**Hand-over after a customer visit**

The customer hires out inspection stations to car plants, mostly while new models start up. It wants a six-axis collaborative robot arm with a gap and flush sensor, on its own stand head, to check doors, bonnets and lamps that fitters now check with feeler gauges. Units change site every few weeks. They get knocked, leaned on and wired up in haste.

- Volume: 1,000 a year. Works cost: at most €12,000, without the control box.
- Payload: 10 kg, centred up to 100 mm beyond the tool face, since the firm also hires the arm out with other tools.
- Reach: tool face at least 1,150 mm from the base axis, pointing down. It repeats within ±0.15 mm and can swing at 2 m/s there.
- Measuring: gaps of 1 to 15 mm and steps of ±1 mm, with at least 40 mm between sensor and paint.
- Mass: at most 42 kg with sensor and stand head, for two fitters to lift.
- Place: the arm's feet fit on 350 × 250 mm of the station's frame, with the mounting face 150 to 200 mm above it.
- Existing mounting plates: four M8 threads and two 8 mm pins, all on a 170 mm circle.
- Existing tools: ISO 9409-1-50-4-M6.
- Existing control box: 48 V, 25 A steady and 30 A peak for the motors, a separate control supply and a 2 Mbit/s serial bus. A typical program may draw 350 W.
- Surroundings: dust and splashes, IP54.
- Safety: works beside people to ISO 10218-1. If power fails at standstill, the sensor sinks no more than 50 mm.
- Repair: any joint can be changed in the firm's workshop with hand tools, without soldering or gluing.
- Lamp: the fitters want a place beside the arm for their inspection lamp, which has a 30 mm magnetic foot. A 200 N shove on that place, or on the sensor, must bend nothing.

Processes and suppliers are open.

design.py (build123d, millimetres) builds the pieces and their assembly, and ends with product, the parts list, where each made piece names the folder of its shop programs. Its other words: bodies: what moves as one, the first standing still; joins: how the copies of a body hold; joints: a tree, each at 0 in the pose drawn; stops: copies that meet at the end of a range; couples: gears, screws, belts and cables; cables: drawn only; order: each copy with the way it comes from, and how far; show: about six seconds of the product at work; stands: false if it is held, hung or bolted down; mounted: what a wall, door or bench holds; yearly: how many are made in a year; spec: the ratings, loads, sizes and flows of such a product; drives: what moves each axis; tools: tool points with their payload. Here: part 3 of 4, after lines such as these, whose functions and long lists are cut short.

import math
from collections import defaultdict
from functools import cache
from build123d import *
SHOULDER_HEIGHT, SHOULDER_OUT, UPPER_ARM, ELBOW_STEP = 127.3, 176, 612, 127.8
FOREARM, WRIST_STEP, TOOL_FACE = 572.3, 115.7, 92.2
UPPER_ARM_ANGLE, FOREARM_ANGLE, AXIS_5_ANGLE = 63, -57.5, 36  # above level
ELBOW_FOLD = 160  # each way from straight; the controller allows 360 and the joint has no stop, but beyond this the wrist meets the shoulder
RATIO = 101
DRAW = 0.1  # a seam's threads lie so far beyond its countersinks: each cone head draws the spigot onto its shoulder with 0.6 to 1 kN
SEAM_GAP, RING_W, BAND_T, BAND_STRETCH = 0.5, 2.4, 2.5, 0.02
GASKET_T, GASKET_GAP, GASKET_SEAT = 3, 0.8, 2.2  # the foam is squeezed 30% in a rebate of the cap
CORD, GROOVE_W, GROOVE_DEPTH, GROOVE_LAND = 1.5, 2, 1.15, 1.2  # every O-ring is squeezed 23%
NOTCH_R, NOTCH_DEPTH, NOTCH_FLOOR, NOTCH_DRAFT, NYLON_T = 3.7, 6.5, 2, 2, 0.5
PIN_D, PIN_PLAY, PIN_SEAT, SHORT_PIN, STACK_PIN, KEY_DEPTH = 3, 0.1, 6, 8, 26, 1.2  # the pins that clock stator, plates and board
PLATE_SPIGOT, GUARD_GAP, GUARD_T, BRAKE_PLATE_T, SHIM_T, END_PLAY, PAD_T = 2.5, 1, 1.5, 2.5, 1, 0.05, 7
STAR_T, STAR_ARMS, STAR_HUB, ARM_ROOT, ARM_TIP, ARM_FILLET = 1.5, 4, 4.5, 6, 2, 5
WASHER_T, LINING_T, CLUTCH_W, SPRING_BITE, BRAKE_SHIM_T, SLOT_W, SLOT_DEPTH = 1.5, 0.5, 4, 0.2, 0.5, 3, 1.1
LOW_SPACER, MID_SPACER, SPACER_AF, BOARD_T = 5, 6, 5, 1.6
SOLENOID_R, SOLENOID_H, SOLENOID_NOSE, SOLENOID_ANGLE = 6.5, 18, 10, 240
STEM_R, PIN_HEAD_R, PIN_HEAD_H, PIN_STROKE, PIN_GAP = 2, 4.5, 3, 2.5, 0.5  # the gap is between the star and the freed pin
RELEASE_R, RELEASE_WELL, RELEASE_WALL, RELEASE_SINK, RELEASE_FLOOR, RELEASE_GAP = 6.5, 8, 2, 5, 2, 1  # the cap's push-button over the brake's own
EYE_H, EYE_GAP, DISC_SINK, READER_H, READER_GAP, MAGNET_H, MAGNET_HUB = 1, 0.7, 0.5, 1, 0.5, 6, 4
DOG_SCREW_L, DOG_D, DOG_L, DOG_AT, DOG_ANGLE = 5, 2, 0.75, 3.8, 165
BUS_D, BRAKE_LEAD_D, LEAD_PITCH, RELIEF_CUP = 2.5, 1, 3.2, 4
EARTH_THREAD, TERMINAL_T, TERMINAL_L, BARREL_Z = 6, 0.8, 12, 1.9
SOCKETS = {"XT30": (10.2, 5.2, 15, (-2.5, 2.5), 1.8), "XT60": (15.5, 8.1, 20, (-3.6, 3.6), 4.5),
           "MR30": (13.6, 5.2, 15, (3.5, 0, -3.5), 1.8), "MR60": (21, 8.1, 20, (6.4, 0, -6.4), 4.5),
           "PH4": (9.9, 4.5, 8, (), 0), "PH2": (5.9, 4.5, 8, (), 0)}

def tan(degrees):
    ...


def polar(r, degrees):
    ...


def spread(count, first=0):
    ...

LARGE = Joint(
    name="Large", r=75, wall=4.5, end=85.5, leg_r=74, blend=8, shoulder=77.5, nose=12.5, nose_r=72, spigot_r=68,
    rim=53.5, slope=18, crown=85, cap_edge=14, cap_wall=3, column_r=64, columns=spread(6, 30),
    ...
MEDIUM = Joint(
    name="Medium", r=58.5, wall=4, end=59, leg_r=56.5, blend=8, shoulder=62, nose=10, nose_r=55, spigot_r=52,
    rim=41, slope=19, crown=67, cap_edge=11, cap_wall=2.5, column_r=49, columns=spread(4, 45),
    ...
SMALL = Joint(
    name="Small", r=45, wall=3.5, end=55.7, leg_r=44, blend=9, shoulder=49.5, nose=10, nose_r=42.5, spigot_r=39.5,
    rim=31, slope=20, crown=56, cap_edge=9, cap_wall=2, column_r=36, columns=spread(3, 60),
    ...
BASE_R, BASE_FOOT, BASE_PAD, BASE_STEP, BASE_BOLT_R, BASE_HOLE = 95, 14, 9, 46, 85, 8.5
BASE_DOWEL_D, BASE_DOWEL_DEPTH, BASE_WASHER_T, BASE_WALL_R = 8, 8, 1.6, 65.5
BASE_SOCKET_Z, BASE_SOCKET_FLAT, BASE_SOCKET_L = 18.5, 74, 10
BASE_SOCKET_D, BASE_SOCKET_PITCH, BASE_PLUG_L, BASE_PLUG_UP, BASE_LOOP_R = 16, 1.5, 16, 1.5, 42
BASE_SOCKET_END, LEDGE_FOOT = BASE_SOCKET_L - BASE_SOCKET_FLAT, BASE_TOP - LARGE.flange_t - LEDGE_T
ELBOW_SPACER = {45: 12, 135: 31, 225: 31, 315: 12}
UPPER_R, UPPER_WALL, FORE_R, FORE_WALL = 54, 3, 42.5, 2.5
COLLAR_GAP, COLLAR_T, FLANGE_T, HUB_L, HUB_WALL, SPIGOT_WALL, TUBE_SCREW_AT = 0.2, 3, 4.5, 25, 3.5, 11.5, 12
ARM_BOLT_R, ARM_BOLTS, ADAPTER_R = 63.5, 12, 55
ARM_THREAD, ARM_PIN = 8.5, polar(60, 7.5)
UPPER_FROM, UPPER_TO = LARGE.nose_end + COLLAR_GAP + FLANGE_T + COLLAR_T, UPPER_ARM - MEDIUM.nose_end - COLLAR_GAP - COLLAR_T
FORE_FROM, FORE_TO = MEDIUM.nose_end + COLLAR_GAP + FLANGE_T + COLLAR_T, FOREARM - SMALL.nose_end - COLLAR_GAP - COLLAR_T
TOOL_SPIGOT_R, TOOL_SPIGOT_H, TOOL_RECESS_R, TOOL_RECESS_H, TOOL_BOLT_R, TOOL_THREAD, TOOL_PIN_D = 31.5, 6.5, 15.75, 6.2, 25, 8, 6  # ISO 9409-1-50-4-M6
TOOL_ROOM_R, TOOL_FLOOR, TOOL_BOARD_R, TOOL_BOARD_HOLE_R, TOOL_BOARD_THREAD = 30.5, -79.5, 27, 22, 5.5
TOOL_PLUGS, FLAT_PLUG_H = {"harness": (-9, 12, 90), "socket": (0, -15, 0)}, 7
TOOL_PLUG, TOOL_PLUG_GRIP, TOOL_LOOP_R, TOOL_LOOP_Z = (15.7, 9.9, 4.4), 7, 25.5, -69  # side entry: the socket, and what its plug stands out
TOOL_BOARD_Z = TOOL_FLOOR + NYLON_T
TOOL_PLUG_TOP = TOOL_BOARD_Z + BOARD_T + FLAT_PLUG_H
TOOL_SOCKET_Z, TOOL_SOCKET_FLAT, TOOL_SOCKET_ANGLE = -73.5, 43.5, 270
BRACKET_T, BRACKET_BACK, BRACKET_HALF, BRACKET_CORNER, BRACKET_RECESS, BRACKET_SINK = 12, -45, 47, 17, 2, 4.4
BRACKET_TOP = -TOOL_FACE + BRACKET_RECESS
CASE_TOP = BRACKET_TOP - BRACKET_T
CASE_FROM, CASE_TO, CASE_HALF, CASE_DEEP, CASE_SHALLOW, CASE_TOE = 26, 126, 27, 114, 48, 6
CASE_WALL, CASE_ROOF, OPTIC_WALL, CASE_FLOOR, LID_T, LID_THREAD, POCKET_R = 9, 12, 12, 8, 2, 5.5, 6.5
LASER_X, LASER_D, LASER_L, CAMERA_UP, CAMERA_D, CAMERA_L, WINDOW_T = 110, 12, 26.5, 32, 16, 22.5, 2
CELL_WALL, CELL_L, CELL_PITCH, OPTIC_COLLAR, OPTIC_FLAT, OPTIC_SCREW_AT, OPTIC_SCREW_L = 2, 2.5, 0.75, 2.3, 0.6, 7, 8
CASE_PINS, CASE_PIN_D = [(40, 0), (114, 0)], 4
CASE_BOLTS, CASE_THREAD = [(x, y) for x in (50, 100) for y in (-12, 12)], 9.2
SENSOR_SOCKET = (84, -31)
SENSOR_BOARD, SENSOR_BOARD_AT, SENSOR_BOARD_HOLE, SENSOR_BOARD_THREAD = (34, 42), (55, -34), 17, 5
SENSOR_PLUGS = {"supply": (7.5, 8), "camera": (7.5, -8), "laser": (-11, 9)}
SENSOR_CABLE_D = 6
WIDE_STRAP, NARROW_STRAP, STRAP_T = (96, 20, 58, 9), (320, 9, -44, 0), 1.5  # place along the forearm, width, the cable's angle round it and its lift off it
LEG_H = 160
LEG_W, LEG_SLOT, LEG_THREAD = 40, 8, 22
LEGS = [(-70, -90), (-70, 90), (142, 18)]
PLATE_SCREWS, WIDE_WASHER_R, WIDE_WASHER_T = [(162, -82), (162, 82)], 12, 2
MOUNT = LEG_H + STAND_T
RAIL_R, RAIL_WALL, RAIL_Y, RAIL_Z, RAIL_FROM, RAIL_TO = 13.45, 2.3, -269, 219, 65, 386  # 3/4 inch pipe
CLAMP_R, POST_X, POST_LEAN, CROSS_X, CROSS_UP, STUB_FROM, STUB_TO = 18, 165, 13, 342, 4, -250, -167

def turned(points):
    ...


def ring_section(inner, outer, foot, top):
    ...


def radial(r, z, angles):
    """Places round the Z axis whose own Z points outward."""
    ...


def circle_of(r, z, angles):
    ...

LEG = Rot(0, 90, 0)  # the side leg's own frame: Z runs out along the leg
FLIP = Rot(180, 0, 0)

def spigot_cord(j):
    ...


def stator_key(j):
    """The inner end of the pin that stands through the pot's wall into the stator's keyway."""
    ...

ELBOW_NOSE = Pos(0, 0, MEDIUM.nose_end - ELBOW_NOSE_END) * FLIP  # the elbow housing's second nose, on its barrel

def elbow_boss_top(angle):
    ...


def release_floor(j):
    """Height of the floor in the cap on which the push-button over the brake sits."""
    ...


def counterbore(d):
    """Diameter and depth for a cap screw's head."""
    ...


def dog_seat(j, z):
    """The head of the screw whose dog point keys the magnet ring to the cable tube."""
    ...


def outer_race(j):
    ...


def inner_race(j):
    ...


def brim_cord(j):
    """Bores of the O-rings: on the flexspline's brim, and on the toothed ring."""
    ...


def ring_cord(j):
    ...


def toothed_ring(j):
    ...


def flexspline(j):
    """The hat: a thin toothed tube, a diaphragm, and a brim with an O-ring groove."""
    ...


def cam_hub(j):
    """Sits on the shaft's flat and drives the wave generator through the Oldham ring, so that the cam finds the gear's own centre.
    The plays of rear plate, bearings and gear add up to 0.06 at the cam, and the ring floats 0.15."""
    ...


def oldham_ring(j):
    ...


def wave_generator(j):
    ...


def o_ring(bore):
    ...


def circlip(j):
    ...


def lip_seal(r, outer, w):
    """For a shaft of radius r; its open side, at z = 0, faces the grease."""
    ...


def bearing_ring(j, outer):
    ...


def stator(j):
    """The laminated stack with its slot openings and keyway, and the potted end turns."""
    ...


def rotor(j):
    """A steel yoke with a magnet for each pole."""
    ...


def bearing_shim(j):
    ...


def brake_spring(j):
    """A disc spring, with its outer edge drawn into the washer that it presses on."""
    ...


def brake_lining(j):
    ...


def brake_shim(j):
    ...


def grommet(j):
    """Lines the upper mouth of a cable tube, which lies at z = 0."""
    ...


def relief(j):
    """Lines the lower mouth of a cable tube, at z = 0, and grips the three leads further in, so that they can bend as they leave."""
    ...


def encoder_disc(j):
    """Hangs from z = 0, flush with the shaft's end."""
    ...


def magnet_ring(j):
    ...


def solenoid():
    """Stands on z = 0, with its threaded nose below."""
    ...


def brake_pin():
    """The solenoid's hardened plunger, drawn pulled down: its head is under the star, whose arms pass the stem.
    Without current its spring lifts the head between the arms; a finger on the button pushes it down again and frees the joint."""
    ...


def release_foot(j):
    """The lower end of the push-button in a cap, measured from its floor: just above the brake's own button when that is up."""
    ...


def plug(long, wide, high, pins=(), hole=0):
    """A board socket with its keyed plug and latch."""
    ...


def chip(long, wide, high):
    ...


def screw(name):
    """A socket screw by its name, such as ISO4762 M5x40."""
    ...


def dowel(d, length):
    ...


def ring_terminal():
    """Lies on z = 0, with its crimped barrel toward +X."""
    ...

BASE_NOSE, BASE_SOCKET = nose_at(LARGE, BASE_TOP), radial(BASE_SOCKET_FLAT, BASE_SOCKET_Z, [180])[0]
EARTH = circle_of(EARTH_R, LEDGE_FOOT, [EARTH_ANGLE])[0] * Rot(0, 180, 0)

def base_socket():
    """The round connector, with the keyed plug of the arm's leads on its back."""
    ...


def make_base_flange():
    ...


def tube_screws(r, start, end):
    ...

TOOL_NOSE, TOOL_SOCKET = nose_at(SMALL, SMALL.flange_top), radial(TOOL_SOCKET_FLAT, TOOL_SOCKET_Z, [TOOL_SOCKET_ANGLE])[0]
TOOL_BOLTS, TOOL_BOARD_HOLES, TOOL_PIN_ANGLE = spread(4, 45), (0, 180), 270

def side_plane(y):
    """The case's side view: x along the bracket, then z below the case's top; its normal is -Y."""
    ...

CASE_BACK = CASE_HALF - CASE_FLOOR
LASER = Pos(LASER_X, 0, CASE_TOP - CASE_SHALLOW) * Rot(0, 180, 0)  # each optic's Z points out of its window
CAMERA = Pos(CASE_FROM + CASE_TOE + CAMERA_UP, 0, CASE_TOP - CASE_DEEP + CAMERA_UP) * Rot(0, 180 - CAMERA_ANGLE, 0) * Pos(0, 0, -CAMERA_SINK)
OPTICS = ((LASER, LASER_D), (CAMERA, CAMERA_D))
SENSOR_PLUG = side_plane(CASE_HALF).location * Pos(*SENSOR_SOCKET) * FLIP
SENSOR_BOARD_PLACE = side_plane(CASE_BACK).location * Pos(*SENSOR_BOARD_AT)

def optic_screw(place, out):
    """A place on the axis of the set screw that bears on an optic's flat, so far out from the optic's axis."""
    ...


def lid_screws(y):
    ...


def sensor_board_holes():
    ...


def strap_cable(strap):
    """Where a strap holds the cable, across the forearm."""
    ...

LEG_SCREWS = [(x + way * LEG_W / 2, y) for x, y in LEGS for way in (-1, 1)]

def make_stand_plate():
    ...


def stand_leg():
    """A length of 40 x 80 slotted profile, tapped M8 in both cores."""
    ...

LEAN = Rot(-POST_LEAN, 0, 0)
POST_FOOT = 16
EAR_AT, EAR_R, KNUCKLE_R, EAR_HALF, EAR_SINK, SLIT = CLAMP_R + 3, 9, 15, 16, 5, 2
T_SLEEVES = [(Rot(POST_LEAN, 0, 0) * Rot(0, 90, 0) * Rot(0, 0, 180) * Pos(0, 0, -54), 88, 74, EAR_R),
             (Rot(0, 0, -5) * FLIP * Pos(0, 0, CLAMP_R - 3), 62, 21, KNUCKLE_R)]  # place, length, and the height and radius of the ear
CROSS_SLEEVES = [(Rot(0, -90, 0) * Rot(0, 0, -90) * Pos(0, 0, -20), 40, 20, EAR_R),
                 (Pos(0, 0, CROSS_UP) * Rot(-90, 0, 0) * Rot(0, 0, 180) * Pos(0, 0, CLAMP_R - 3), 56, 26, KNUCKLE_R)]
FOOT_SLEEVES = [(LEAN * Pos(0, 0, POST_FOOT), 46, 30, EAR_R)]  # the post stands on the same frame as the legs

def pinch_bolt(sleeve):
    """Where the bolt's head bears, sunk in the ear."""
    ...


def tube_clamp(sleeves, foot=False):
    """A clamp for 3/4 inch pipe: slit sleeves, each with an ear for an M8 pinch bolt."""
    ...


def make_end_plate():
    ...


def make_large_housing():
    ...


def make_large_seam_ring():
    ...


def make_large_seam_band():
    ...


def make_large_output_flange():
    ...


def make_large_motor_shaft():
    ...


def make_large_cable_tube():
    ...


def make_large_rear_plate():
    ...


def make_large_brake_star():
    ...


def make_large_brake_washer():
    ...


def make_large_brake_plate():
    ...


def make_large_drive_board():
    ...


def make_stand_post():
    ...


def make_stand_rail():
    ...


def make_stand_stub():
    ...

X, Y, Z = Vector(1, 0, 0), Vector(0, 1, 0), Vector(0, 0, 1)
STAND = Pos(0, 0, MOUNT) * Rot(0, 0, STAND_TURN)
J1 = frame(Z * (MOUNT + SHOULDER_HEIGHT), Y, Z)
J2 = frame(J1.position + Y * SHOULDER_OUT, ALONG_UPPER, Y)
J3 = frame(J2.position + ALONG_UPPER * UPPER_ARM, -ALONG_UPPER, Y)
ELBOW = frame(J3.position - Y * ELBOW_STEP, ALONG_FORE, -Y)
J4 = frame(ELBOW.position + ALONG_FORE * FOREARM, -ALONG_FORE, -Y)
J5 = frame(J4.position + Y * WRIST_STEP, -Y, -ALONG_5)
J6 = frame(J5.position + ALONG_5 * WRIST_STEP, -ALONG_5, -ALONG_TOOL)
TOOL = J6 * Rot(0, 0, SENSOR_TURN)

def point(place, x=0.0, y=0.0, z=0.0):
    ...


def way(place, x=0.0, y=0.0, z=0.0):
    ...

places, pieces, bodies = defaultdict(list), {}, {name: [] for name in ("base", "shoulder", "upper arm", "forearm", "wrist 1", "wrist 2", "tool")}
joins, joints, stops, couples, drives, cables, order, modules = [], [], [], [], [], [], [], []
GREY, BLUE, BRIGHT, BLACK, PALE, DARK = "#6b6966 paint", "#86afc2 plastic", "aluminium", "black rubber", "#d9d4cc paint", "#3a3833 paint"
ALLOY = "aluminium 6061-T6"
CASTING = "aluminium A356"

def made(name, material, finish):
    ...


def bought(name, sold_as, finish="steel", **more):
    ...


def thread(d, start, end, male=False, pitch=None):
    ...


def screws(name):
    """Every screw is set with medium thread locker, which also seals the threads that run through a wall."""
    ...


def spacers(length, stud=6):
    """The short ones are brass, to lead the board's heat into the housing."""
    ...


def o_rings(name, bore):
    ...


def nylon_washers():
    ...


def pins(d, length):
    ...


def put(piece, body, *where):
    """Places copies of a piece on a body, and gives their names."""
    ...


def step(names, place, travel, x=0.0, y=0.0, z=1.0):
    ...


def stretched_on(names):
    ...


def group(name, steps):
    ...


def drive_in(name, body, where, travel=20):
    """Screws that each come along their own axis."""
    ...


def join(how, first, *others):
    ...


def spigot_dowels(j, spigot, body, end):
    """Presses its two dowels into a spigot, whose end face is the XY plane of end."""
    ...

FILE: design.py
class Module:
    """One joint, put together on the bench. Its housing stands at `at`; output_at is the same frame as its output is turned."""

    def __init__(m, n, j, at, body, output_body, output_at):
        m.n, m.j, m.at, m.body, m.output_body, m.output_at, m.spin = n, j, at, body, output_body, output_at, f"rotor {n}"

    def z(m, height):
        return m.at * Pos(0, 0, height)

    def columns(m, height):
        return [m.at * place for place in circle_of(m.j.column_r, height, m.j.columns)]

    def from_cap(m, names, travel=150):
        return step(names, m.at, travel)

    def from_output(m, names, travel=80):
        return step(names, m.at, travel, z=-1)

    def bought(m, name, sold_as, *finish, **more):
        return bought(f"{m.j.name} {name}", sold_as, *finish, **more)

    def made(m, name, material=ALLOY, finish=BRIGHT):
        return made(f"{m.j.name} {name}", material, finish)

    def circlip(m, height):
        size = f"circlip DIN 471 {2 * m.j.end_r:g} x {m.j.clip_t}"
        clip = put(m.bought("circlip", size, "blackened steel", material="spring steel", flexible=True), m.spin, m.z(height))
        join("snap", m.shaft, clip)
        return clip

    def lip_seal(m, name, shaft_r, outer_r, width):
        return m.bought(name, f"shaft seal {2 * shaft_r:g} x {2 * outer_r:g} x {width} NBR", BLACK, material="rubber NBR")

    def motor(m):
        """Housing, stator and rotor. Both bearings are pressed on the shaft by their inner rings and slide into their seats.
        The wave generator's thrust goes into the housing one way, and through a shim into the rear plate the other."""
        j, body, spin = m.j, m.body, m.spin
        unit = f"frameless servo motor {2 * j.stator_r:g} x {j.stack}, 48 V, {j.amps} A peak"
        bearing = f"BEARING {j.bearing}" if j is not LARGE else "ball bearing 6906-2RS 30 x 47 x 9"
        inner_ring, outer_ring = (bought(f"Bearing {j.bearing} {ring} ring", bearing) for ring in ("inner", "outer"))
        shim_size = f"{2 * j.bearing_r - 5:g} x {2 * j.bearing_r:g} x {SHIM_T}"  # picked in steps of 0.05 for the end play

        case = put(m.made("housing", CASTING, GREY), body, m.at)
        key = put(pins(PIN_D, SHORT_PIN), body, m.at * stator_key(j))
        guides = put(pins(PIN_D, STACK_PIN), body, *[m.at * place for place in circle_of(j.column_r, j.pot_top - PIN_SEAT, j.stack_pins)])
        winding = put(m.bought("stator", unit, "copper", grams=j.stator_grams), body, m.z(j.stack_foot))
        m.shaft = put(m.made("motor shaft", "steel C45", "steel"), spin, m.at)
        magnets = put(m.bought("rotor", unit, grams=j.rotor_grams), spin, m.z(j.stack_foot))
        front, rear = (put(outer_ring, body, m.z(height)) + put(inner_ring, spin, m.z(height)) for height in (j.front_bearing, j.rear_bearing))
        shim = put(m.bought("bearing shim", f"shim ring {shim_size}"), body, m.z(j.rear_bearing + j.bearing_w))
        plate = put(m.made("rear plate"), body, m.at)
        posts = put(spacers(LOW_SPACER, 10), body, *m.columns(j.plate_top))
        seal = put(m.lip_seal("lip seal", j.shaft_r, j.seal_r, j.seal_w), body, m.z(j.bulkhead))

        join("press", case, key, guides, seal)
        join("glue", case, winding)
        join("press", m.shaft, front[1:], rear[1:])
        join("glue", m.shaft, magnets)
        joints.append({"name": spin, "type": "hinge", "on": body, "moves": spin, "at": point(m.at), "axis": way(m.at, z=1)})
        drives.append({"joint": f"axis {m.n}", "by": winding + magnets, "rated": j.rated, "peak": j.peak, "speed": j.speed, "brake": True})
        for k, colour in enumerate(("red", "white", "black")):
            start = (j.lead_r, (k - 1) * (j.motor_lead_d + 0.2), j.stack_top + j.winding)
            cables.append({"d": j.motor_lead_d, "finish": f"{colour} plastic", "through": arch(body, m.at, j.motor_lead_d, start, plug_top(j, "motor", k))})
        rotor_set = group(spin, [m.from_cap(m.shaft), m.from_cap(magnets), m.from_cap(rear), m.from_output(front)])
        return [m.from_cap(case), step(key, m.at, 60, 1, 0, 0), m.from_cap(guides), m.from_cap(winding), m.from_cap(rotor_set, 220),
                m.from_cap(shim), m.from_cap(plate), m.from_cap(posts), m.from_output(seal)]

    def gear(m):
        """The strain wave unit, and the output flange with the tube that shields the leads from the motor shaft, which it clears all the way.
        The grease is shut in by two O-rings, and by a lip seal at each end of the shaft's way through it."""
        j, body, output = m.j, m.body, (m.output_body, m.output_at)
        unit = f"strain wave reducer SHG-{j.gear}-100-2SO, hat type, with Oldham coupling and sealed crossed roller bearing"  # ordered with a wide hub that has a flat
        member = lambda name, share, **more: m.bought(name, unit, grams=round(share * j.gear_grams), **more)
        race_threads = [thread(j.gear_screw, point(place), point(place, z=2.5 * j.gear_screw))
                        for place in circle_of(j.inner_bolt_r, j.gear_face, j.inner_bolts)]
        outer_heads = [m.at * place * FLIP for place in circle_of(j.outer_bolt_r, j.gear_face, j.outer_bolts)]
        inner_heads = [m.output_at * place * FLIP for place in circle_of(j.inner_bolt_r, j.flange_foot + counterbore(j.gear_screw)[1], j.inner_bolts)]

        hat = put(member("flexspline", 0.08), body, m.at)
        races = put(member("outer race", 0.3), body, m.at) + put(member("inner race", 0.36, threads=race_threads), *output)
        teeth = put(member("toothed ring", 0.13), *output)
        cam = put(member("wave generator", 0.13 - j.hub_grams / j.gear_grams), m.spin, m.at)
        coupling = put(m.bought("Oldham ring", unit), m.spin, m.at) + put(m.bought("cam hub", unit), m.spin, m.at)
        brim_seal = put(o_rings(f"{j.name} brim O-ring", brim_cord(j)), body, m.z(j.bulkhead - GROOVE_DEPTH / 2))
        ring_seal = put(o_rings(f"{j.name} output O-ring", ring_cord(j)), m.output_body, m.z(j.ring_face + GROOVE_DEPTH / 2))
        outer_bolts = put(screws(f"ISO4762 M{j.gear_screw}x{j.outer_length}"), body, *outer_heads)
        clip = m.circlip(j.cam_foot - j.clip_t)
        flange = put(m.made("output flange"), *output)
        m.tube = put(m.made("cable tube", "stainless steel 304", "steel"), m.output_body, m.at * Rot(0, 0, DOG_ANGLE))
        tip_seal = put(m.lip_seal("inner lip seal", j.tip_r, j.tip_seal_r, j.tip_seal_w), m.output_body, m.z(j.ring_face) * FLIP)
        inner_bolts = put(screws(f"ISO4762 M{j.gear_screw}x{j.inner_length}"), m.output_body, *inner_heads)

        join("press", flange, m.tube, tip_seal)
        carries_motor = m.n <= 2  # at base and shoulder the housing is the link that moves
        ratio, driven = (-RATIO, hat) if carries_motor else (RATIO, teeth)
        couples.append({"follows": m.spin, "drive": f"axis {m.n}", "ratio": ratio, "between": cam + driven, "unit": True})
        gear_set = group(f"gear {m.n}", [m.from_cap(hat + races + teeth + cam + coupling), m.from_cap(brim_seal, 10), m.from_output(ring_seal, 10)])
        output_set = group(f"output {m.n}", [m.from_cap(flange), m.from_cap(tip_seal, 20), m.from_cap(m.tube, 25),
                                             spigot_dowels(j, flange, m.output_body, m.output_at * Pos(0, 0, j.flange_foot))])
        return [m.from_output(gear_set), m.from_output(outer_bolts), m.from_output(clip), m.from_output(output_set, 160), m.from_output(inner_bolts)]

    def brake(m):
        """Without power the head of a pin rises between the arms of a star. The star lies between two dry linings on keyed washers, under a disc spring
        of 440, 270 or 70 N, and slips at 5, 2.6 or 0.55 N m: above the joint's rated torque, and under what its gear bears for a moment."""
        j, body, spin, star_body, pin_body = m.j, m.body, m.spin, f"brake star {m.n}", f"brake pin {m.n}"
        size = f"{2 * j.end_r:g} x {2 * (j.end_r + CLUTCH_W):g}"
        unit = f"tubular brake solenoid 48 V 2 W with sprung, hardened pin, {PIN_STROKE} mm stroke"
        deck_top = j.brake_plate + BRAKE_PLATE_T
        over_deck, nose = m.at * Pos(*j.solenoid, deck_top), thread(SOLENOID_NOSE, (0, 0, 0), (0, 0, -BRAKE_PLATE_T), True, 0.75)

        under, over = (put(m.made("brake washer", "spring steel", "blackened steel"), spin, m.z(height)) for height in (j.brake, j.spring_foot - WASHER_T))
        lining = m.bought("brake lining", f"dry friction ring {2 * j.end_r + 1:g} x {2 * (j.end_r + CLUTCH_W):g} x {LINING_T}, friction 0.35", "brown plastic",
                          material="phenolic laminate")
        low, high = (put(lining, spin, m.z(height)) for height in (j.star - LINING_T, j.star + STAR_T))
        star = put(m.made("brake star", "spring steel", "blackened steel"), star_body, m.z(j.star))
        spring = m.bought("brake spring", f"disc spring {size} x {j.spring_t}, free height {j.spring_free}", material="spring steel", flexible=True)
        squeeze = put(spring, spin, m.z(j.spring_foot))
        shim = put(m.bought("brake shim", f"shim ring {2 * j.end_r:g} x {2 * j.end_r + 6:g} x {BRAKE_SHIM_T}"), spin,
                   m.z(j.brake_clip - BRAKE_SHIM_T))  # picked in steps of 0.05 for the slip torque
        clip = m.circlip(j.brake_clip)
        deck = put(m.made("brake plate", "aluminium 5052-H32"), body, m.z(j.brake_plate))
        posts = put(spacers(MID_SPACER), body, *m.columns(deck_top))
        coil = put(bought("Brake solenoid", unit, "zinc steel", grams=14, threads=[nose]), body, over_deck)
        pin = put(bought("Brake pin", unit, grams=6), pin_body, over_deck)
        disc = put(m.bought("encoder disc", f"reflective encoder disc {2 * j.disc_r} mm with index, on a hub", "chrome", material=ALLOY), spin, m.z(j.shaft_top))
        pad = put(m.bought("thermal pad", f"self-adhesive gap pad {j.pad} x {j.pad} x {PAD_T}, 6 W/mK", "grey plastic", material="silicone"), body,
                  m.at * j.on_board("motor") * Pos(0, 0, (MID_SPACER - PAD_T) / 2 + deck_top - j.board_top))

        join("glue", under, low)
        join("glue", over, high)
        join("glue", m.shaft, disc)
        join("glue", deck, pad)
        joints.append({"name": f"brake slip {m.n}", "type": "hinge", "on": spin, "moves": star_body, "at": point(m.at), "axis": way(m.at, z=1),
                       "holds_by": squeeze + over + high + star + low})
        joints.append({"name": pin_body, "type": "slide", "on": body, "moves": pin_body, "at": point(over_deck), "axis": way(m.at, z=1),
                       "range": [0, PIN_STROKE], "holds_by": coil + pin})  # held down by the current, and up by the unit's own spring
        stops.extend({"joint": pin_body, "at": end, "between": pin + coil} for end in (0, PIN_STROKE))
        cores(body, BRAKE_LEAD_D, ("red", "black"), m.at, (j.solenoid[0] - 5, j.solenoid[1], deck_top + SOLENOID_H), plug_top(j, "brake"))
        lower = group(f"lower washer {m.n}", [m.from_cap(under), m.from_cap(low, 10)])
        upper = group(f"upper washer {m.n}", [m.from_cap(over), m.from_output(high, 10)])
        return [m.from_cap(names) for names in (lower, star, upper, squeeze, shim, clip, deck, posts, coil + pin, pad, disc)]

    def board(m):
        """The drive board with its sockets and encoder readers. It lifts off once the cap's spacers and the magnet ring are unscrewed.
        The magnet ring only tells which turn the motor is in (3.6 degrees); the index on the motor's disc gives the joint's zero."""
        j, body = m.j, m.body
        board = put(m.made("drive board", "FR4", "green plastic"), body, m.z(j.board))
        sockets = []
        for seat, kind in j.sockets.items():
            name, sold_as, colour = SOCKET_PIECES[kind]
            sockets += put(bought(name, sold_as, f"{colour} plastic", material="PA6"), body, m.at * j.on_board(seat))
        magnetic = bought("Output encoder reader", "magnetic nonius encoder chip, DFN-16, 19 bit, 3.3 V", "black plastic", material="PBT-GF30")
        optical = bought("Motor encoder reader", "reflective optical encoder chip, two tracks and index, 3.3 V", "black plastic", material="PC")
        above = sockets + put(magnetic, body, m.at * Pos(*j.output_reader, j.board_top))
        below = put(optical, body, m.at * Pos(*j.motor_reader, j.board) * FLIP)
        ring_at, seat = m.z(j.magnet_face) * Rot(0, 0, DOG_ANGLE), dog_seat(j, 0)
        ring = put(m.bought("magnet ring", f"nonius magnet ring {2 * j.bore_r + 12} mm on a hub", "blackened steel",
                            threads=[thread(3, point(seat), point(seat, z=DOG_L - DOG_SCREW_L))]), m.output_body, ring_at)
        dog = put(bought("Dog screw", f"set screw ISO 4028 M3 x {DOG_SCREW_L} with dog point",
                         threads=[thread(3, (0, 0, 0), (0, 0, DOG_L - DOG_SCREW_L), True)]), m.output_body, ring_at * seat)
        rubber = lambda name, kind: m.bought(name, f"split {kind} for a {2 * j.tube_bore} mm hole", BLACK, material="rubber NBR")
        top = put(rubber("grommet", "grommet"), m.output_body, m.z(j.tube_top))
        bottom = put(rubber("cable relief", "three-way cable clamp grommet"), m.output_body, m.output_at * Pos(0, 0, j.flange_foot - j.tube_boss))
        posts = [name for a, place in zip(j.columns, m.columns(j.board_top)) for name in put(spacers(j.spacer(a)), body, place)]

        join("solder", board, above, below)
        join("press", m.tube, top, bottom)
        board_set = group(f"board {m.n}", [m.from_cap(board), m.from_cap(above, 30), m.from_output(below, 20)])
        return [*(m.from_cap(names) for names in (board_set, posts, ring)), step(dog, ring_at * seat, 10), m.from_cap(top), m.from_output(bottom)]


SOCKET_PIECES = {"XT30": ("Power plug", "XT30 socket and plug, 15 A steady, 30 A peak", "yellow"),
                 "XT60": ("Trunk plug", "XT60 socket and plug, 30 A steady, 60 A peak", "yellow"),
                 "MR30": ("Motor plug", "MR30 3-pole socket and plug, 15 A steady, 30 A peak", "yellow"),
                 "MR60": ("Heavy motor plug", "MR60 3-pole socket and plug, 30 A steady, 60 A peak", "yellow"),
                 "PH4": ("Bus plug", "JST PH 4-pole socket and plug, 2 A", "white"),
                 "PH2": ("Brake plug", "JST PH 2-pole socket and plug, 2 A", "white")}


def build_joint(*where):
    m = Module(*where)
    modules.append(m)
    return group(f"joint {m.n}", m.motor() + m.gear() + m.brake() + m.board())


def seam(j, body, nose, coming, leaving=False, onto=order):
    """Closes one seam: the bright ring on the nose, the O-ring in the spigot's end, the group that comes, the radial screws and the band over them.
    leaving: the nose belongs to what comes. onto: the steps that built what is there."""
    bench = next(g["steps"] for g in order if ["@" + g.get("group", "")] == coming)
    with_nose, with_spigot = (bench, onto) if leaving else (onto, bench)
    with_nose.append(step(put(made(f"{j.name} seam ring", ALLOY, BRIGHT), body, nose * Pos(0, 0, j.shoulder)), nose, 20))
    with_spigot.append(step(put(o_rings(f"{j.name} seam O-ring", spigot_cord(j)), body, nose * Pos(0, 0, j.seat + GROOVE_DEPTH / 2)), nose, 15, z=-1))
    onto.append(step(coming, nose, 40, z=-1 if leaving else 1))
    heads = radial(j.nose_r + DRAW, j.seam_at + DRAW, j.seam_angles)  # each bears on the flank of its countersink that lies toward the mouth
    onto.extend(drive_in(f"ISO10642 M{j.seam_screw}x{j.seam_length}", body, [nose * place for place in heads]))
    onto.append(stretched_on(put(made(f"{j.name} seam band", "rubber NBR", BLACK), body, nose * Pos(0, 0, j.shoulder + RING_W))))


def close_cap(j, at, body):
    """Gasket, cap, and the screws on washers that seal their holes; over a brake, also the push-button that frees it."""
    foam = made(f"{j.name} gasket", "foam", BLACK)  # closed-cell EPDM
    seal = put(foam, body, at * j.rim_plane(GASKET_SEAT / 2).location * Pos(0, 0, -GASKET_T / 2))
    lid = put(made("Elbow cap" if at is ELBOW else f"{j.name} cap", "PP", BLUE), body, at)
    seats = lambda lift: [at * Pos(*polar(j.column_r, a), j.cap_seat(a) + lift) for a in j.columns]
    washers, heads = put(nylon_washers(), body, *seats(0)), put(screws("ISO7380 M3x6"), body, *seats(NYLON_T))
    order.extend(step(names, at, 80) for names in (seal, lid, washers, heads))
    if at is not ELBOW:  # the elbow housing holds no brake
        size = f"sealed NBR push-button for a {2 * RELEASE_R:g} mm hole, on a nylon rod, {3 - release_foot(j):.1f} mm long in all"
        button = put(bought(f"{j.name} release button", size, BLACK, material="rubber NBR", flexible=True), body,
                     at * Pos(*j.solenoid, release_floor(j)))
        join("snap", lid, button)
        order.append(step(button, at, 80))


def bonded_tube(name, body, leg, far_leg, r, start, end, flange, plug_piece, near, far):
    """An arm tube with its two end pieces, bonded and each clocked by a screw. near, far: the size of the seam at each end."""
    foot, tube, head = (put(made(piece, ALLOY, BRIGHT), body, place) for piece, place in ((flange, leg), (name, leg), (plug_piece, far_leg)))
    dowels = [spigot_dowels(j, piece, body, place * Pos(0, 0, j.seat)) for j, piece, place in ((near, foot, leg), (far, head, far_leg)) if j]
    join("glue", tube, foot, head)
    return group(name.lower(), [step(foot, leg, 10), step(tube, leg, 40), step(head, leg, 40),
                                *drive_in("ISO10642 M3x6", body, [leg * place for place in tube_screws(r, start, end)]), *dowels])


# ================================================================ cables
# Motor rail: 48 V, 25 A steady and 30 A peak, from the fused control box, which shares it out among the axes and has the braking resistor on the arm's side
#   of its contactors. It enters at the base socket and runs from board to board through each cable tube and side leg (red and black leads):
#   AWG 12 and XT60 plugs to the elbow, and from a 15 A fuse on the elbow's board AWG 16 and XT30 plugs to the wrists.
#   Each board's six MOSFETs feed the stator by three wires (25, 17 or 7 A peak); three shunt amplifiers read the current both ways.
# Control rail: 48 V, 0.6 A, from a 1.6 A fuse in the box, on a core of its own beside the RS-485 pair (violet leads). Nothing leads into it from the motor rail.
#   It feeds each brake solenoid (42 mA, by two wires and a seventh MOSFET), and each board's 12 V for the gate drivers and 3.3 V, 0.08 A for controller,
#   bus transceiver, amplifiers and both encoder readers, which are soldered to it. A TVS array guards the pair at every bus socket.
# Stop button: the drives brake for half a second at most; then each of its two channels opens a contact in both rails.
#   That takes the gate drive away and lets every brake pin catch, whatever the boards' programs do or the motors feed back.
# The violet and grey leads are sheaths round several cores
# The tool board makes 24 V, 0.6 A for the M8 tool socket, behind a 1 A fuse.
# The sensor takes 24 V, 0.2 A and its data line from the station's cabinet by the outside cable; its board makes 5 V for the camera and switches the laser.
def plug_top(j, name, pin=None):
    _, _, high, places, _ = SOCKETS[j.sockets[name]]
    return point(j.on_board(name), 0 if pin is None else places[pin], 0, high)


def spot(body, place, at, heading):
    return [body, point(place, *at), way(place, *heading)]


def arch(body, place, d, start, end, lift=0.0):
    """From start straight up, over in two bends of three diameters or more, and down to end."""
    across = Vector(end[0] - start[0], end[1] - start[1], 0)
    r, foot = min(across.length / 2, 3.3 * d), max(start[2], end[2]) + lift
    crest = [Vector(start[0], start[1], foot + r) + across.normalized() * run for run in sorted({round(r, 1), round(across.length - r, 1)})]
    rising = [start] + [(*start[:2], foot)] * (foot - start[2] > 1)
    falling = [(*end[:2], foot)] * (foot - end[2] > 1) + [end]
    return [spot(body, place, p, heading) for stretch, heading in ((rising, Z), (crest, across), (falling, -Z)) for p in stretch]


def cores(body, d, colours, place, start, end):
    """Wires that run side by side in one arch."""
    aside = (Vector(*end) - Vector(*start)).cross(Z).normalized() * (d + 0.1)
    for k, colour in enumerate(colours):
        ends = (tuple(Vector(*p) + aside * (k - (len(colours) - 1) / 2)) for p in (start, end))
        cables.append({"d": d, "finish": f"{colour} plastic", "through": arch(body, place, d, *ends)})


def backward(run):
    return [[body, at, [-v for v in heading]] for body, at, heading in run[::-1]]

class Chain:
    """One of the three chains of leads from the base socket to the tool board. side: its place in the row; pin: its pin of the plug."""

    def __init__(c, kind, colour, side, pin=None, lift=0.0):
        c.kind, c.colour, c.side, c.pin, c.lift = kind, colour, side, pin, lift

    def size(c, j):
        return j.power_d if c.kind == "power" else BUS_D

    def tube(c, m):
        """From the relief in the mouth of a joint's cable tube up to its board; the lead twists along the tube."""
        j = m.j
        return [spot(m.output_body, m.output_at, (0, c.side, j.flange_foot - j.tube_boss + RELIEF_CUP), Z),
                *arch(m.body, m.at, c.size(j), (-c.side, 0, j.tube_top), plug_top(j, c.kind + " tube", c.pin))]

    def leg(c, m, d):
        """From a joint's board down through the notch and round into the side leg."""
        j, r = m.j, 3.2 * d
        return [*arch(m.body, m.at, d, plug_top(j, c.kind + " leg", c.pin), (j.harness_x, c.side, j.board_top), c.lift),
                spot(m.body, m.at, (j.harness_x, c.side, r), -Z), spot(m.body, m.at, (j.harness_x + r, c.side, 0), X)]

    @staticmethod
    def loop(body, place, r, *marks):
        """A service loop that runs counter-clockwise through these angles and heights."""
        return [spot(body, place, (*polar(r, a), z), (*polar(1, a + 90), 0)) for a, z in marks]

    def lay(c):
        """Base and tool flange each hold a loop, so that they can be plugged in while they are held apart from their joint."""
        m1, m2, m3, m4, m5, m6 = modules
        large, medium, small = map(c.size, (LARGE, MEDIUM, SMALL))
        plug_z, low = BASE_SOCKET_Z + BASE_PLUG_UP, 9
        from_socket = [spot("base", STAND, (BASE_SOCKET_END + BASE_PLUG_L, c.side, plug_z), X),
                       *c.loop("base", STAND, BASE_LOOP_R - c.side, (250, plug_z - 5), (310, low), (10, low), (70, low), (120, low)),
                       spot("base", STAND, (-35 + c.side, 16, low), -Y), spot("base", STAND, (-13, c.side, low), X),
                       spot("base", STAND, (0, c.side, low + 13), Z)]
        round_elbow = [spot("forearm", ELBOW, (0, -c.side, -35), Z), spot("forearm", ELBOW, (35, -c.side, 0), X)]
        x, y, _ = TOOL_PLUGS["harness"]
        plug_z = TOOL_BOARD_Z + BOARD_T + TOOL_PLUG[2] / 2
        to_tool = [spot("tool", TOOL, (-8.5, c.side, TOOL_LOOP_Z - 4.7), -X),
                   *c.loop("tool", TOOL, TOOL_LOOP_R + c.side, (235, TOOL_LOOP_Z), (295, TOOL_LOOP_Z), (350, TOOL_LOOP_Z - 2)),
                   spot("tool", TOOL, (x + TOOL_PLUG[1] / 2 + TOOL_PLUG_GRIP, y + c.side, plug_z), -X)]
        runs = [(large, from_socket + c.tube(m1)),
                (large, c.leg(m1, large) + c.tube(m2)),
                (large, c.leg(m2, large) + backward(c.leg(m3, large))),
                (medium, backward(c.tube(m3)) + round_elbow + backward(c.leg(m4, medium))),
                (small, backward(c.tube(m4)) + backward(c.leg(m5, small))),
                (small, backward(c.tube(m5)) + backward(c.leg(m6, small))),
                (small, backward(c.tube(m6)) + to_tool)]
        cables.extend({"d": d, "finish": f"{c.colour} plastic", "through": run} for d, run in runs)


# ================================================================ the stand
leg_threads = [thread(8, (x, 0, LEG_H), (x, 0, LEG_H - LEG_THREAD)) for x in (-LEG_W / 2, LEG_W / 2)]
legs = put(bought("Stand leg", f"slotted aluminium profile 40 x 80, slot 8, cut to {LEG_H} and tapped M8", BRIGHT, material="aluminium 6063-T6",
                  threads=leg_threads), "base", *[STAND * Pos(x, y, -MOUNT) for x, y in LEGS])
stand_plate = put(made("Stand plate", ALLOY, BRIGHT), "base", STAND)
base_pins = put(bought("Base dowel", "ISO2338 8x16"), "base", *[STAND * place for place in circle_of(BASE_BOLT_R, -BASE_DOWEL_DEPTH, (90, 270))])
order += [step(names, STAND, 50) for names in (legs, stand_plate, put(screws("ISO4762 M8x30"), "base", *[STAND * Pos(*at) for at in LEG_SCREWS]), base_pins)]
on_plate = lambda z: [STAND * Pos(x, y, z) for x, y in PLATE_SCREWS]
order += [step(put(bought("Wide washer", "large washer ISO 7093 M8"), "base", *on_plate(0)), STAND, 20),
          step(put(screws("ISO4762 M8x16"), "base", *on_plate(WIDE_WASHER_T)), STAND, 30)]
join("press", stand_plate, base_pins)


def clamp(name, sleeves, place):
    ears = [thread(8, point(pinch_bolt(s), z=EAR_SINK - EAR_HALF - SLIT / 2), point(pinch_bolt(s), z=EAR_SINK - 2 * EAR_HALF)) for s in sleeves]
    piece = bought(name, f"tube clamp connector {2 * RAIL_R:g} mm, {name.lower()}", DARK, material="aluminium A380", threads=ears)
    return put(piece, "base", place), [place * pinch_bolt(s) for s in sleeves]


RAIL = STAND * Pos(0, RAIL_Y, RAIL_Z)
FOOT = STAND * Pos(POST_X, RAIL_Y - (MOUNT + RAIL_Z) * tan(POST_LEAN), -MOUNT)
POST = FOOT * LEAN * Pos(0, 0, POST_FOOT)
foot_clamp, foot_bolt = clamp("Foot clamp", FOOT_SLEEVES, FOOT)
t_clamp, t_bolts = clamp("T clamp", T_SLEEVES, RAIL * Pos(POST_X, 0) * LEAN)
cross_clamp, cross_bolts = clamp("Cross clamp", CROSS_SLEEVES, RAIL * Pos(CROSS_X, 0))
STUB = STAND * Pos(CROSS_X, STUB_FROM, RAIL_Z + CROSS_UP) * Rot(-90, 0, 0)
post = put(made("Stand post", "mild steel S235", DARK), "base", POST)
cross_tube = put(made("Stand rail", "mild steel S235", DARK), "base", RAIL * Pos(RAIL_FROM, 0) * LEG)
stub = put(made("Stand stub", "mild steel S235", DARK), "base", STUB)
end_plate = put(made("End plate", "mild steel S235", DARK), "base", STUB * Pos(0, 0, STUB_TO - STUB_FROM))
join("clamp", post, foot_clamp, t_clamp)
join("clamp", cross_tube, t_clamp, cross_clamp)
join("clamp", stub, cross_clamp)
join("weld", stub, end_plate)
stub_set = group("stub", [step(stub, STUB, 10), step(end_plate, STUB, 10)])
order += [step(foot_clamp, STAND, 10), step(post, POST, 60), step(t_clamp, POST, 70), step(cross_tube, STAND, 260, 1, 0, 0),
          step(cross_clamp, STAND, 90, 1, 0, 0), step(stub_set, STUB, 60),
          *drive_in("ISO4762 M8x25", "base", foot_bolt + t_bolts + cross_bolts, 40)]

# ================================================================ the arm, from the base outward
base = put(made("Base flange", ALLOY, BRIGHT), "base", STAND)
inlet = put(bought("Base socket", "M17 hybrid panel socket with a keyed plug inside: two 20 A contacts a pole, earth, and four signal contacts", "zinc steel",
                   grams=40, threads=[thread(BASE_SOCKET_D, (0, 0, 0), (0, 0, -BASE_SOCKET_L), True, BASE_SOCKET_PITCH)]), "base", STAND * BASE_SOCKET)
terminal = put(bought("Earth terminal", "crimp ring terminal M3, 4 mm2", "copper", material="copper"), "base", STAND * EARTH)
cables.append({"d": LARGE.power_d, "finish": "green and yellow plastic", "through": [
    spot("base", STAND, (BASE_SOCKET_END, 0, BASE_SOCKET_Z - 4.5), X), spot("base", STAND, (-46, 0, BASE_SOCKET_Z - 4.5), X),
    spot("base", STAND, (-29, 17, BASE_SOCKET_Z - 2), Y), spot("base", STAND * EARTH, (TERMINAL_L, 0, BARREL_Z), -X)]})
base_set = group("base", [step(base, STAND, 30), step(inlet, STAND * BASE_SOCKET, 40), step(terminal, STAND * EARTH, 25),
                          *drive_in("ISO7380 M3x6", "base", [STAND * EARTH * Pos(0, 0, TERMINAL_T)], 25)])
base_bolts = lambda z: [STAND * place for place in circle_of(BASE_BOLT_R, z, spread(4, 45))]
order += [step(base_set, STAND, 30), step(put(bought("Base washer", "ISO7089 M8"), "base", *base_bolts(BASE_PAD)), STAND, 40),
          step(put(screws("ISO4762 M8x25"), "base", *base_bolts(BASE_PAD + BASE_WASHER_T)), STAND, 40)]

# The first two joints are screwed together on the bench, where the driver reaches all round their seam.
shoulder_steps = [step(build_joint(1, LARGE, J1, "shoulder", "base", STAND * Pos(0, 0, SHOULDER_HEIGHT)), J1, 10)]
seam(LARGE, "shoulder", J1 * LEG, build_joint(2, LARGE, J2, "upper arm", "shoulder", J1 * LEG * Pos(0, 0, SHOULDER_OUT)), onto=shoulder_steps)
seam(LARGE, "base", STAND * BASE_NOSE, group("shoulder", shoulder_steps))
UPPER = J2 * LEG
adapter = put(made("Shoulder adapter", ALLOY, BRIGHT), "upper arm", UPPER)
arm_pin = put(pins(PIN_D, SHORT_PIN), "upper arm", UPPER * Pos(*ARM_PIN, LARGE.nose_end + COLLAR_GAP - PIN_SEAT))
join("press", adapter, arm_pin)
seam(LARGE, "upper arm", UPPER, group("adapter", [step(adapter, UPPER, 10), step(arm_pin, UPPER, 10),
                                                  spigot_dowels(LARGE, adapter, "upper arm", UPPER * Pos(0, 0, LARGE.seat))]))
# The upper arm's flange is bedded on the adapter with flange sealant
upper_arm = bonded_tube("Upper arm tube", "upper arm", UPPER, J3 * LEG, UPPER_R, UPPER_FROM, UPPER_TO, "Upper arm flange", "Upper arm plug", None, MEDIUM)
arm_bolts = [UPPER * place for place in circle_of(ARM_BOLT_R, UPPER_FROM - COLLAR_T, spread(ARM_BOLTS))]
order += [step(upper_arm, UPPER, 30), step(put(screws("ISO10642 M5x12"), "upper arm", *arm_bolts), UPPER, 30)]
seam(MEDIUM, "upper arm", J3 * LEG, build_joint(3, MEDIUM, J3, "upper arm", "forearm", ELBOW * FLIP * Pos(0, 0, ELBOW_STEP)), leaving=True)
elbow = put(made("Elbow housing", CASTING, GREY), "forearm", ELBOW)
elbow_bosses = {a: ELBOW * Pos(*polar(MEDIUM.column_r, a), elbow_boss_top(a)) * Rot(0, 0, a) for a in MEDIUM.columns}
elbow_posts = [name for a, place in elbow_bosses.items() for name in put(spacers(ELBOW_SPACER[a]), "forearm", place)]
seam(MEDIUM, "forearm", ELBOW * ELBOW_NOSE, group("elbow", [step(elbow, ELBOW, 10), step(elbow_posts, ELBOW, 60)]), leaving=True)
FORE = ELBOW * LEG
seam(MEDIUM, "forearm", FORE, bonded_tube("Forearm tube", "forearm", FORE, J4 * LEG, FORE_R, FORE_FROM, FORE_TO, "Forearm flange", "Forearm plug", MEDIUM, SMALL))
seam(SMALL, "forearm", J4 * LEG, build_joint(4, SMALL, J4, "forearm", "wrist 1", J5 * LEG * Pos(0, 0, WRIST_STEP)), leaving=True)
seam(SMALL, "wrist 1", J5 * LEG, build_joint(5, SMALL, J5, "wrist 1", "wrist 2", J6 * LEG * Pos(0, 0, WRIST_STEP)), leaving=True)
seam(SMALL, "wrist 2", J6 * LEG, build_joint(6, SMALL, J6, "wrist 2", "tool", TOOL), leaving=True)

tool_flange = put(made("Tool flange", ALLOY, BRIGHT), "tool", TOOL)
tool_board = put(made("Tool board", "FR4", "green plastic"), "tool", TOOL * Pos(0, 0, TOOL_BOARD_Z))
on_tool_board = {name: TOOL * Pos(x, y, TOOL_BOARD_Z + BOARD_T) * Rot(0, 0, a) for name, (x, y, a) in TOOL_PLUGS.items()}
tool_plugs = put(bought("Signal plug", "JST ZE 8-pole socket and plug, 2 A", "white plastic", material="PA6"), "tool", on_tool_board["socket"])
tool_plugs += put(bought("Tool supply plug", "Micro-Fit 4-pole side-entry socket and plug, 8.5 A", "black plastic", material="PA6"), "tool", on_tool_board["harness"])
tool_socket = put(bought("Tool socket", "M8 8-pole panel socket with dust cap", "chrome", grams=7, threads=[thread(8, (0, 0, 0), (0, 0, -8), True, 0.75)]),
                  "tool", TOOL * TOOL_SOCKET)
board_holes = lambda z: [TOOL * place for place in circle_of(TOOL_BOARD_HOLE_R, z, TOOL_BOARD_HOLES)]
join("solder", tool_board, tool_plugs)
tool_board_set = group("tool board", [step(tool_board, TOOL, 10), step(tool_plugs, TOOL, 10)])
tool_set = group("tool flange", [step(tool_flange, TOOL, 10), step(put(nylon_washers(), "tool", *board_holes(TOOL_FLOOR)), TOOL, 30), step(tool_board_set, TOOL, 30),
                                 step(put(screws("ISO7380 M3x6"), "tool", *board_holes(TOOL_BOARD_Z + BOARD_T)), TOOL, 30),
                                 step(tool_socket, TOOL * TOOL_SOCKET, 20)])
seam(SMALL, "tool", TOOL * TOOL_NOSE, tool_set, leaving=True)
for size, place, link in ((LARGE, J1, "shoulder"), (LARGE, J2, "upper arm"), (MEDIUM, J3, "upper arm"), (MEDIUM, ELBOW, "forearm"), (SMALL, J4, "forearm"),
                          (SMALL, J5, "wrist 1"), (SMALL, J6, "wrist 2")):
    close_cap(size, place, link)
for chain in (Chain("power", "red", -LEAD_PITCH, 1), Chain("power", "black", 0, 0, LEAD_PITCH), Chain("bus", "violet", LEAD_PITCH)):
    chain.lay()
cables.append({"d": 2, "finish": "grey plastic", "through": [
    spot("tool", TOOL, (0, TOOL_PLUGS["socket"][1] - 2.9, TOOL_PLUG_TOP - 2), (0, -1, 0)), spot("tool", TOOL, (0, 8 - TOOL_SOCKET_FLAT, TOOL_SOCKET_Z), (0, -1, 0))]})

# ================================================================ the sensor and its cable
case = put(made("Sensor case", ALLOY, PALE), "tool", TOOL)
laser = put(bought("Line laser", "line laser module 405 nm 20 mW, 60 degree fan, 12 x 24, 5 V", "brass", grams=12), "tool", TOOL * LASER)
camera = put(bought("Camera", "barrel camera 16 x 20, 2 MP global shutter, 5 V 1.5 W", "black plastic", grams=18), "tool", TOOL * CAMERA)
optic_steps = []
for name, barrel, (place, d) in zip(("Laser", "Camera"), (laser, camera), OPTICS):
    mouth = d + 2 * CELL_WALL
    unit = f"window cell M{mouth} x {CELL_PITCH} with band-pass glass {d} x {WINDOW_T}"
    cell = put(bought(f"{name} window cell", unit, "black paint", material=ALLOY, threads=[thread(mouth, (0, 0, 0), (0, 0, -CELL_L), True, CELL_PITCH)]),
               "tool", TOOL * place)
    glass = put(bought(f"{name} window", unit, "clear", material="glass"), "tool", TOOL * place)
    optic_steps += [step(barrel, TOOL * place, 40), step(cell + glass, TOOL * place, 10),
                    *drive_in(f"ISO4026 M3x{OPTIC_SCREW_L}", "tool", [TOOL * optic_screw(place, d / 2 - OPTIC_FLAT + OPTIC_SCREW_L)], 30)]
SENSOR_BOARD_TOP = TOOL * SENSOR_BOARD_PLACE * Pos(0, 0, NYLON_T + BOARD_T)
sensor_board = put(made("Sensor board", "FR4", "green plastic"), "tool", SENSOR_BOARD_TOP * Pos(0, 0, -BOARD_T))
sensor_plugs = put("Signal plug", "tool", *[SENSOR_BOARD_TOP * Pos(*SENSOR_PLUGS[name]) for name in ("supply", "camera")])
sensor_plugs += put(bought("Laser plug", "JST ZE 2-pole socket and plug, 2 A", "white plastic", material="PA6"), "tool",
                    SENSOR_BOARD_TOP * Pos(*SENSOR_PLUGS["laser"]))
sensor_socket = put(bought("Sensor socket", "M12 8-pole panel socket with its cable plug", "zinc steel", grams=30,
                           threads=[thread(12, (0, 0, 0), (0, 0, -CASE_FLOOR), True, 1)]), "tool", TOOL * SENSOR_PLUG)
bracket = put(made("Sensor bracket", ALLOY, PALE), "tool", TOOL)
tool_pin = put(bought("Tool dowel", "ISO2338 6x14"), "tool", TOOL * circle_of(TOOL_BOLT_R, -TOOL_FACE - 9, [TOOL_PIN_ANGLE])[0])
case_pins = put(pins(CASE_PIN_D, 2 * PIN_SEAT), "tool", *[TOOL * Pos(x, y, CASE_TOP - PIN_SEAT) for x, y in CASE_PINS])
join("solder", sensor_board, sensor_plugs)
join("press", bracket, tool_pin, case_pins)
LID = TOOL * side_plane(0).location
sensor_board_set = group("sensor board", [step(sensor_board, LID, 10), step(sensor_plugs, LID, 10)])
board_washers = put(nylon_washers(), "tool", *[TOOL * place for place in sensor_board_holes()])
board_screws = put(screws("ISO7380 M3x6"), "tool", *[TOOL * place * Pos(0, 0, NYLON_T + BOARD_T) for place in sensor_board_holes()])
sensor_lid = put(made("Sensor lid", "aluminium 5052-H32", PALE), "tool", TOOL)
lid_seal = put(bought("Lid seal", f"round cord {CORD} NBR, vulcanised into a ring", BLACK, material="rubber NBR"), "tool", TOOL)
cover_screws = put(screws("ISO7380 M3x6"), "tool", *[TOOL * place for place in lid_screws(-CASE_HALF)])
case_screws = put(screws("ISO10642 M4x20"), "tool", *[TOOL * Pos(x, y, BRACKET_TOP) for x, y in CASE_BOLTS])
tool_screws = put(screws("ISO4762 M6x12"), "tool", *[TOOL * place * FLIP for place in circle_of(TOOL_BOLT_R, CASE_TOP + BRACKET_SINK, TOOL_BOLTS)])
bracket_set = group("bracket", [step(bracket, TOOL, 10), step(case_pins, TOOL, 20, z=-1), step(tool_pin, TOOL, 20)])
sensor_set = group("sensor", [
    step(case, TOOL, 10), *optic_steps, step(sensor_socket, TOOL * SENSOR_PLUG, 20),
    step(board_washers, LID, 70), step(sensor_board_set, LID, 70), step(board_screws, LID, 70), step(lid_seal, LID, 10),
    step(sensor_lid, LID, 10), step(cover_screws, LID, 20), step(bracket_set, TOOL, 10), step(case_screws, TOOL, 20)])
order += [step(sensor_set, TOOL, 20, z=-1), step(tool_screws, TOOL, 20, z=-1)]
for name, strap in (("Wide strap", WIDE_STRAP), ("Narrow strap", NARROW_STRAP)):
    order.append({"put": put(bought(name, f"hook and loop cable strap {strap[1]} mm", "black fabric", material="fabric", flexible=True), "forearm",
                             FORE * Pos(0, 0, strap[0])), "in_place": "wound"})
    join("tie", ["Forearm tube-1"], [name + "-1"])  # wound round, and closed by hook and loop

plug_in_case = lambda name: (SENSOR_BOARD_AT[0] + SENSOR_PLUGS[name][0], SENSOR_BOARD_AT[1] + SENSOR_PLUGS[name][1],
                             NYLON_T + BOARD_T + FLAT_PLUG_H - CASE_BACK)
cores("tool", 1.6, ("red", "black", "grey"), LID, (*SENSOR_SOCKET, -CASE_BACK), plug_in_case("supply"))
cables.append({"d": 2, "finish": "grey plastic", "through": [
    spot("tool", LID, plug_in_case("camera"), (0, 0, 1)), spot("tool", LID, (55, -37, 4), (-1, 0.3, 0)),
    spot("tool", LID, (46, -46, 1), (0, -1, -0.2)), spot("tool", TOOL * CAMERA, (0, 0, -CAMERA_L), (0, 0, 1))]})
for finish, off in (("red plastic", 0.8), ("black plastic", -0.8)):
    cables.append({"d": 1.2, "finish": finish, "through": [
        spot("tool", LID * Pos(-off, 0), plug_in_case("laser"), (0, 0, 1)), spot("tool", LID, (56, -20, off), (1, 0.3, 0)),
        spot("tool", LID, (LASER_X - 6, -16, off), (1, 0, 0)), spot("tool", TOOL * LASER, (0, -off, -LASER_L), (0, 0, 1))]})

# The outside cable rises behind the base, follows the upper arm, winds round the forearm under both straps and hangs in a loop for the wrist.
HERE = Pos(0, 0, MOUNT)
cables.append({"d": SENSOR_CABLE_D, "finish": BLACK, "through": [
    spot("base", HERE, (-165, 95, 3 - MOUNT), (0, 0, 1)),
    spot("base", HERE, (-128, 100, 92), (0.45, 0, 1)),
    spot("upper arm", HERE, (-17, 102, 256), (0.7, 0, 1)),
    spot("upper arm", HERE, (105, 121, 428), (0.5, 0, 1)),
    spot("upper arm", HERE, (188, 128, 620), (0.35, -0.05, 1)),
    spot("upper arm", HERE, (245, 100, 730), (1, -0.6, 0.7)),
    spot("forearm", FORE, (*polar(MEDIUM.r + 5, 100), 5), (-0.6, 0, 1)),
    spot("forearm", FORE, (*polar(MEDIUM.r + 3.5, 120), 68), (0, -0.15, 1)),
    spot("forearm", FORE, (*polar(FORE_R + 9, 122), WIDE_STRAP[0] + 4), (0.1, -0.25, 1)),
    spot("forearm", FORE, (*polar(FORE_R + 4.5, 170), 188), (-0.08, -0.44, 1)),
    spot("forearm", FORE, (*polar(FORE_R + 4.5, 202), 252), (0.14, -0.32, 1)),
    spot("forearm", FORE, (*strap_cable(NARROW_STRAP), NARROW_STRAP[0]), (0.2, -0.25, 1)),
    spot("forearm", HERE, (376, 8, 229), (-0.45, 0.1, -1)),
    spot("forearm", HERE, (374, 35, 72), (0.55, 0.35, -1)),
    spot("forearm", HERE, (545, 90, -26), (1, 0.3, 0.1)),
    spot("tool", HERE, (690, 120, 22), (0.8, 0.1, 1)),
    spot("tool", TOOL * SENSOR_PLUG, (0, 0, 28), (0, 0, -1))]})

# ================================================================ axes
BEND = UPPER_ARM_ANGLE - FOREARM_ANGLE
AXES = (("base", "shoulder", J1, (-360, 360)),
        ("shoulder", "upper arm", J2, (-360, 360)),
        ("upper arm", "forearm", J3, (-ELBOW_FOLD - BEND, ELBOW_FOLD - BEND)),
        ("forearm", "wrist 1", J4, (-360, 360)),
        ("wrist 1", "wrist 2", J5, (-360, 360)),
        ("wrist 2", "tool", J6, (-360, 360)))
# The controller keeps the links off the stand and off one another; the ranges are those of the joints alone, but for the elbow's, which ends where the wrist meets the shoulder.
joints[:0] = [{"name": f"axis {n}", "type": "hinge", "on": parent, "moves": child, "at": point(place), "axis": way(place, z=1), "range": list(travel)}
              for n, (parent, child, place, travel) in enumerate(AXES, 1)]


def placed(piece, shape):
    return [place * shape for place in places[piece]]


def placed_screws(piece):
    return placed(piece, screw(pieces[piece]["bought"]))


if __name__ == "__main__":
    assembly = Compound(children=[
        *placed("Stand leg", stand_leg()),  # Stand leg
        *placed("Stand plate", make_stand_plate()),  # Stand plate
        *placed("Base dowel", dowel(8, 16)),  # Base dowel
        *placed("Wide washer", turned(ring_section(4.2, WIDE_WASHER_R, 0, WIDE_WASHER_T))),  # Wide washer
        *placed("Foot clamp", tube_clamp(FOOT_SLEEVES, foot=True)),  # Foot clamp
        *placed("T clamp", tube_clamp(T_SLEEVES)),  # T clamp
        *placed("Cross clamp", tube_clamp(CROSS_SLEEVES)),  # Cross clamp
        *placed("Stand post", make_stand_post()),  # Stand post
        *placed("Stand rail", make_stand_rail()),  # Stand rail
        *placed("Stand stub", make_stand_stub()),  # Stand stub
        *placed("End plate", make_end_plate()),  # End plate
        *placed("Base flange", make_base_flange()),  # Base flange
        *placed("Base socket", base_socket()),  # Base socket
        *placed("Base washer", turned(ring_section(4.2, 8, 0, BASE_WASHER_T))),  # Base washer
        *placed("Earth terminal", ring_terminal()),  # Earth terminal
        *placed("Bearing 6906 inner ring", bearing_ring(LARGE, outer=False)),  # Bearing 6906 inner ring
        *placed("Bearing 6906 outer ring", bearing_ring(LARGE, outer=True)),  # Bearing 6906 outer ring
        *placed("Large housing", make_large_housing()),  # Large housing
        *placed("Large lip seal", lip_seal(LARGE.track_r, LARGE.seal_r, LARGE.seal_w)),  # Large lip seal
        *placed("Large stator", stator(LARGE)),  # Large stator
        *placed("Large motor shaft", make_large_motor_shaft()),  # Large motor shaft
        *placed("Large rotor", rotor(LARGE)),  # Large rotor
        *placed("Large bearing shim", bearing_shim(LARGE)),  # Large bearing shim
        *placed("Large rear plate", make_large_rear_plate()),  # Large rear plate
        *placed("Large flexspline", flexspline(LARGE)),  # Large flexspline
        *placed("Large outer race", outer_race(LARGE)),  # Large outer race
        *placed("Large inner race", inner_race(LARGE)),  # Large inner race
        *placed("Large toothed ring", toothed_ring(LARGE)),  # Large toothed ring
        *placed("Large wave generator", wave_generator(LARGE)),  # Large wave generator
        *placed("Large Oldham ring", oldham_ring(LARGE)),  # Large Oldham ring
        *placed("Large cam hub", cam_hub(LARGE)),  # Large cam hub
        *placed("Large brim O-ring", o_ring(brim_cord(LARGE))),  # Large brim O-ring
        *placed("Large output O-ring", o_ring(ring_cord(LARGE))),  # Large output O-ring
        *placed("Large circlip", circlip(LARGE)),  # Large circlip
        *placed("Large output flange", make_large_output_flange()),  # Large output flange
        *placed("Large cable tube", make_large_cable_tube()),  # Large cable tube
        *placed("Large inner lip seal", lip_seal(LARGE.tip_r, LARGE.tip_seal_r, LARGE.tip_seal_w)),  # Large inner lip seal
        *placed("Large seam dowel", dowel(LARGE.dowel_d, LARGE.dowel_l)),  # Large seam dowel
        *placed("Large brake washer", make_large_brake_washer()),  # Large brake washer
        *placed("Large brake lining", brake_lining(LARGE)),  # Large brake lining
        *placed("Large brake shim", brake_shim(LARGE)),  # Large brake shim
        *placed("Large brake star", make_large_brake_star()),  # Large brake star
        *placed("Large brake spring", brake_spring(LARGE)),  # Large brake spring
        *placed("Large brake plate", make_large_brake_plate()),  # Large brake plate
        *placed("Brake solenoid", solenoid()),  # Brake solenoid
        *placed("Brake pin", brake_pin()),  # Brake pin
        *placed("Large encoder disc", encoder_disc(LARGE)),  # Large encoder disc
        *placed("Large drive board", make_large_drive_board()),  # Large drive board
        *placed("Trunk plug", plug(*SOCKETS["XT60"])),  # Trunk plug
        *placed("Power plug", plug(*SOCKETS["XT30"])),  # Power plug
        *placed("Heavy motor plug", plug(*SOCKETS["MR60"])),  # Heavy motor plug
        *placed("Motor plug", plug(*SOCKETS["MR30"])),  # Motor plug
        *placed("Bus plug", plug(*SOCKETS["PH4"])),  # Bus plug
        *placed("Brake plug", plug(*SOCKETS["PH2"])),  # Brake plug
        *placed("Output encoder reader", chip(5, 5, READER_H)),  # Output encoder reader
        *placed("Motor encoder reader", chip(4, 3.4, EYE_H)),  # Motor encoder reader
        *placed("Large thermal pad", chip(LARGE.pad, LARGE.pad, PAD_T)),  # Large thermal pad
        *placed("Large magnet ring", magnet_ring(LARGE)),  # Large magnet ring
        *placed("Large grommet", grommet(LARGE)),  # Large grommet
        *placed("Large cable relief", relief(LARGE)),  # Large cable relief
        *placed("Large seam O-ring", o_ring(spigot_cord(LARGE))),  # Large seam O-ring
        *placed("Large seam ring", make_large_seam_ring()),  # Large seam ring

        *placed("Large seam band", make_large_seam_band()),  # Large seam band
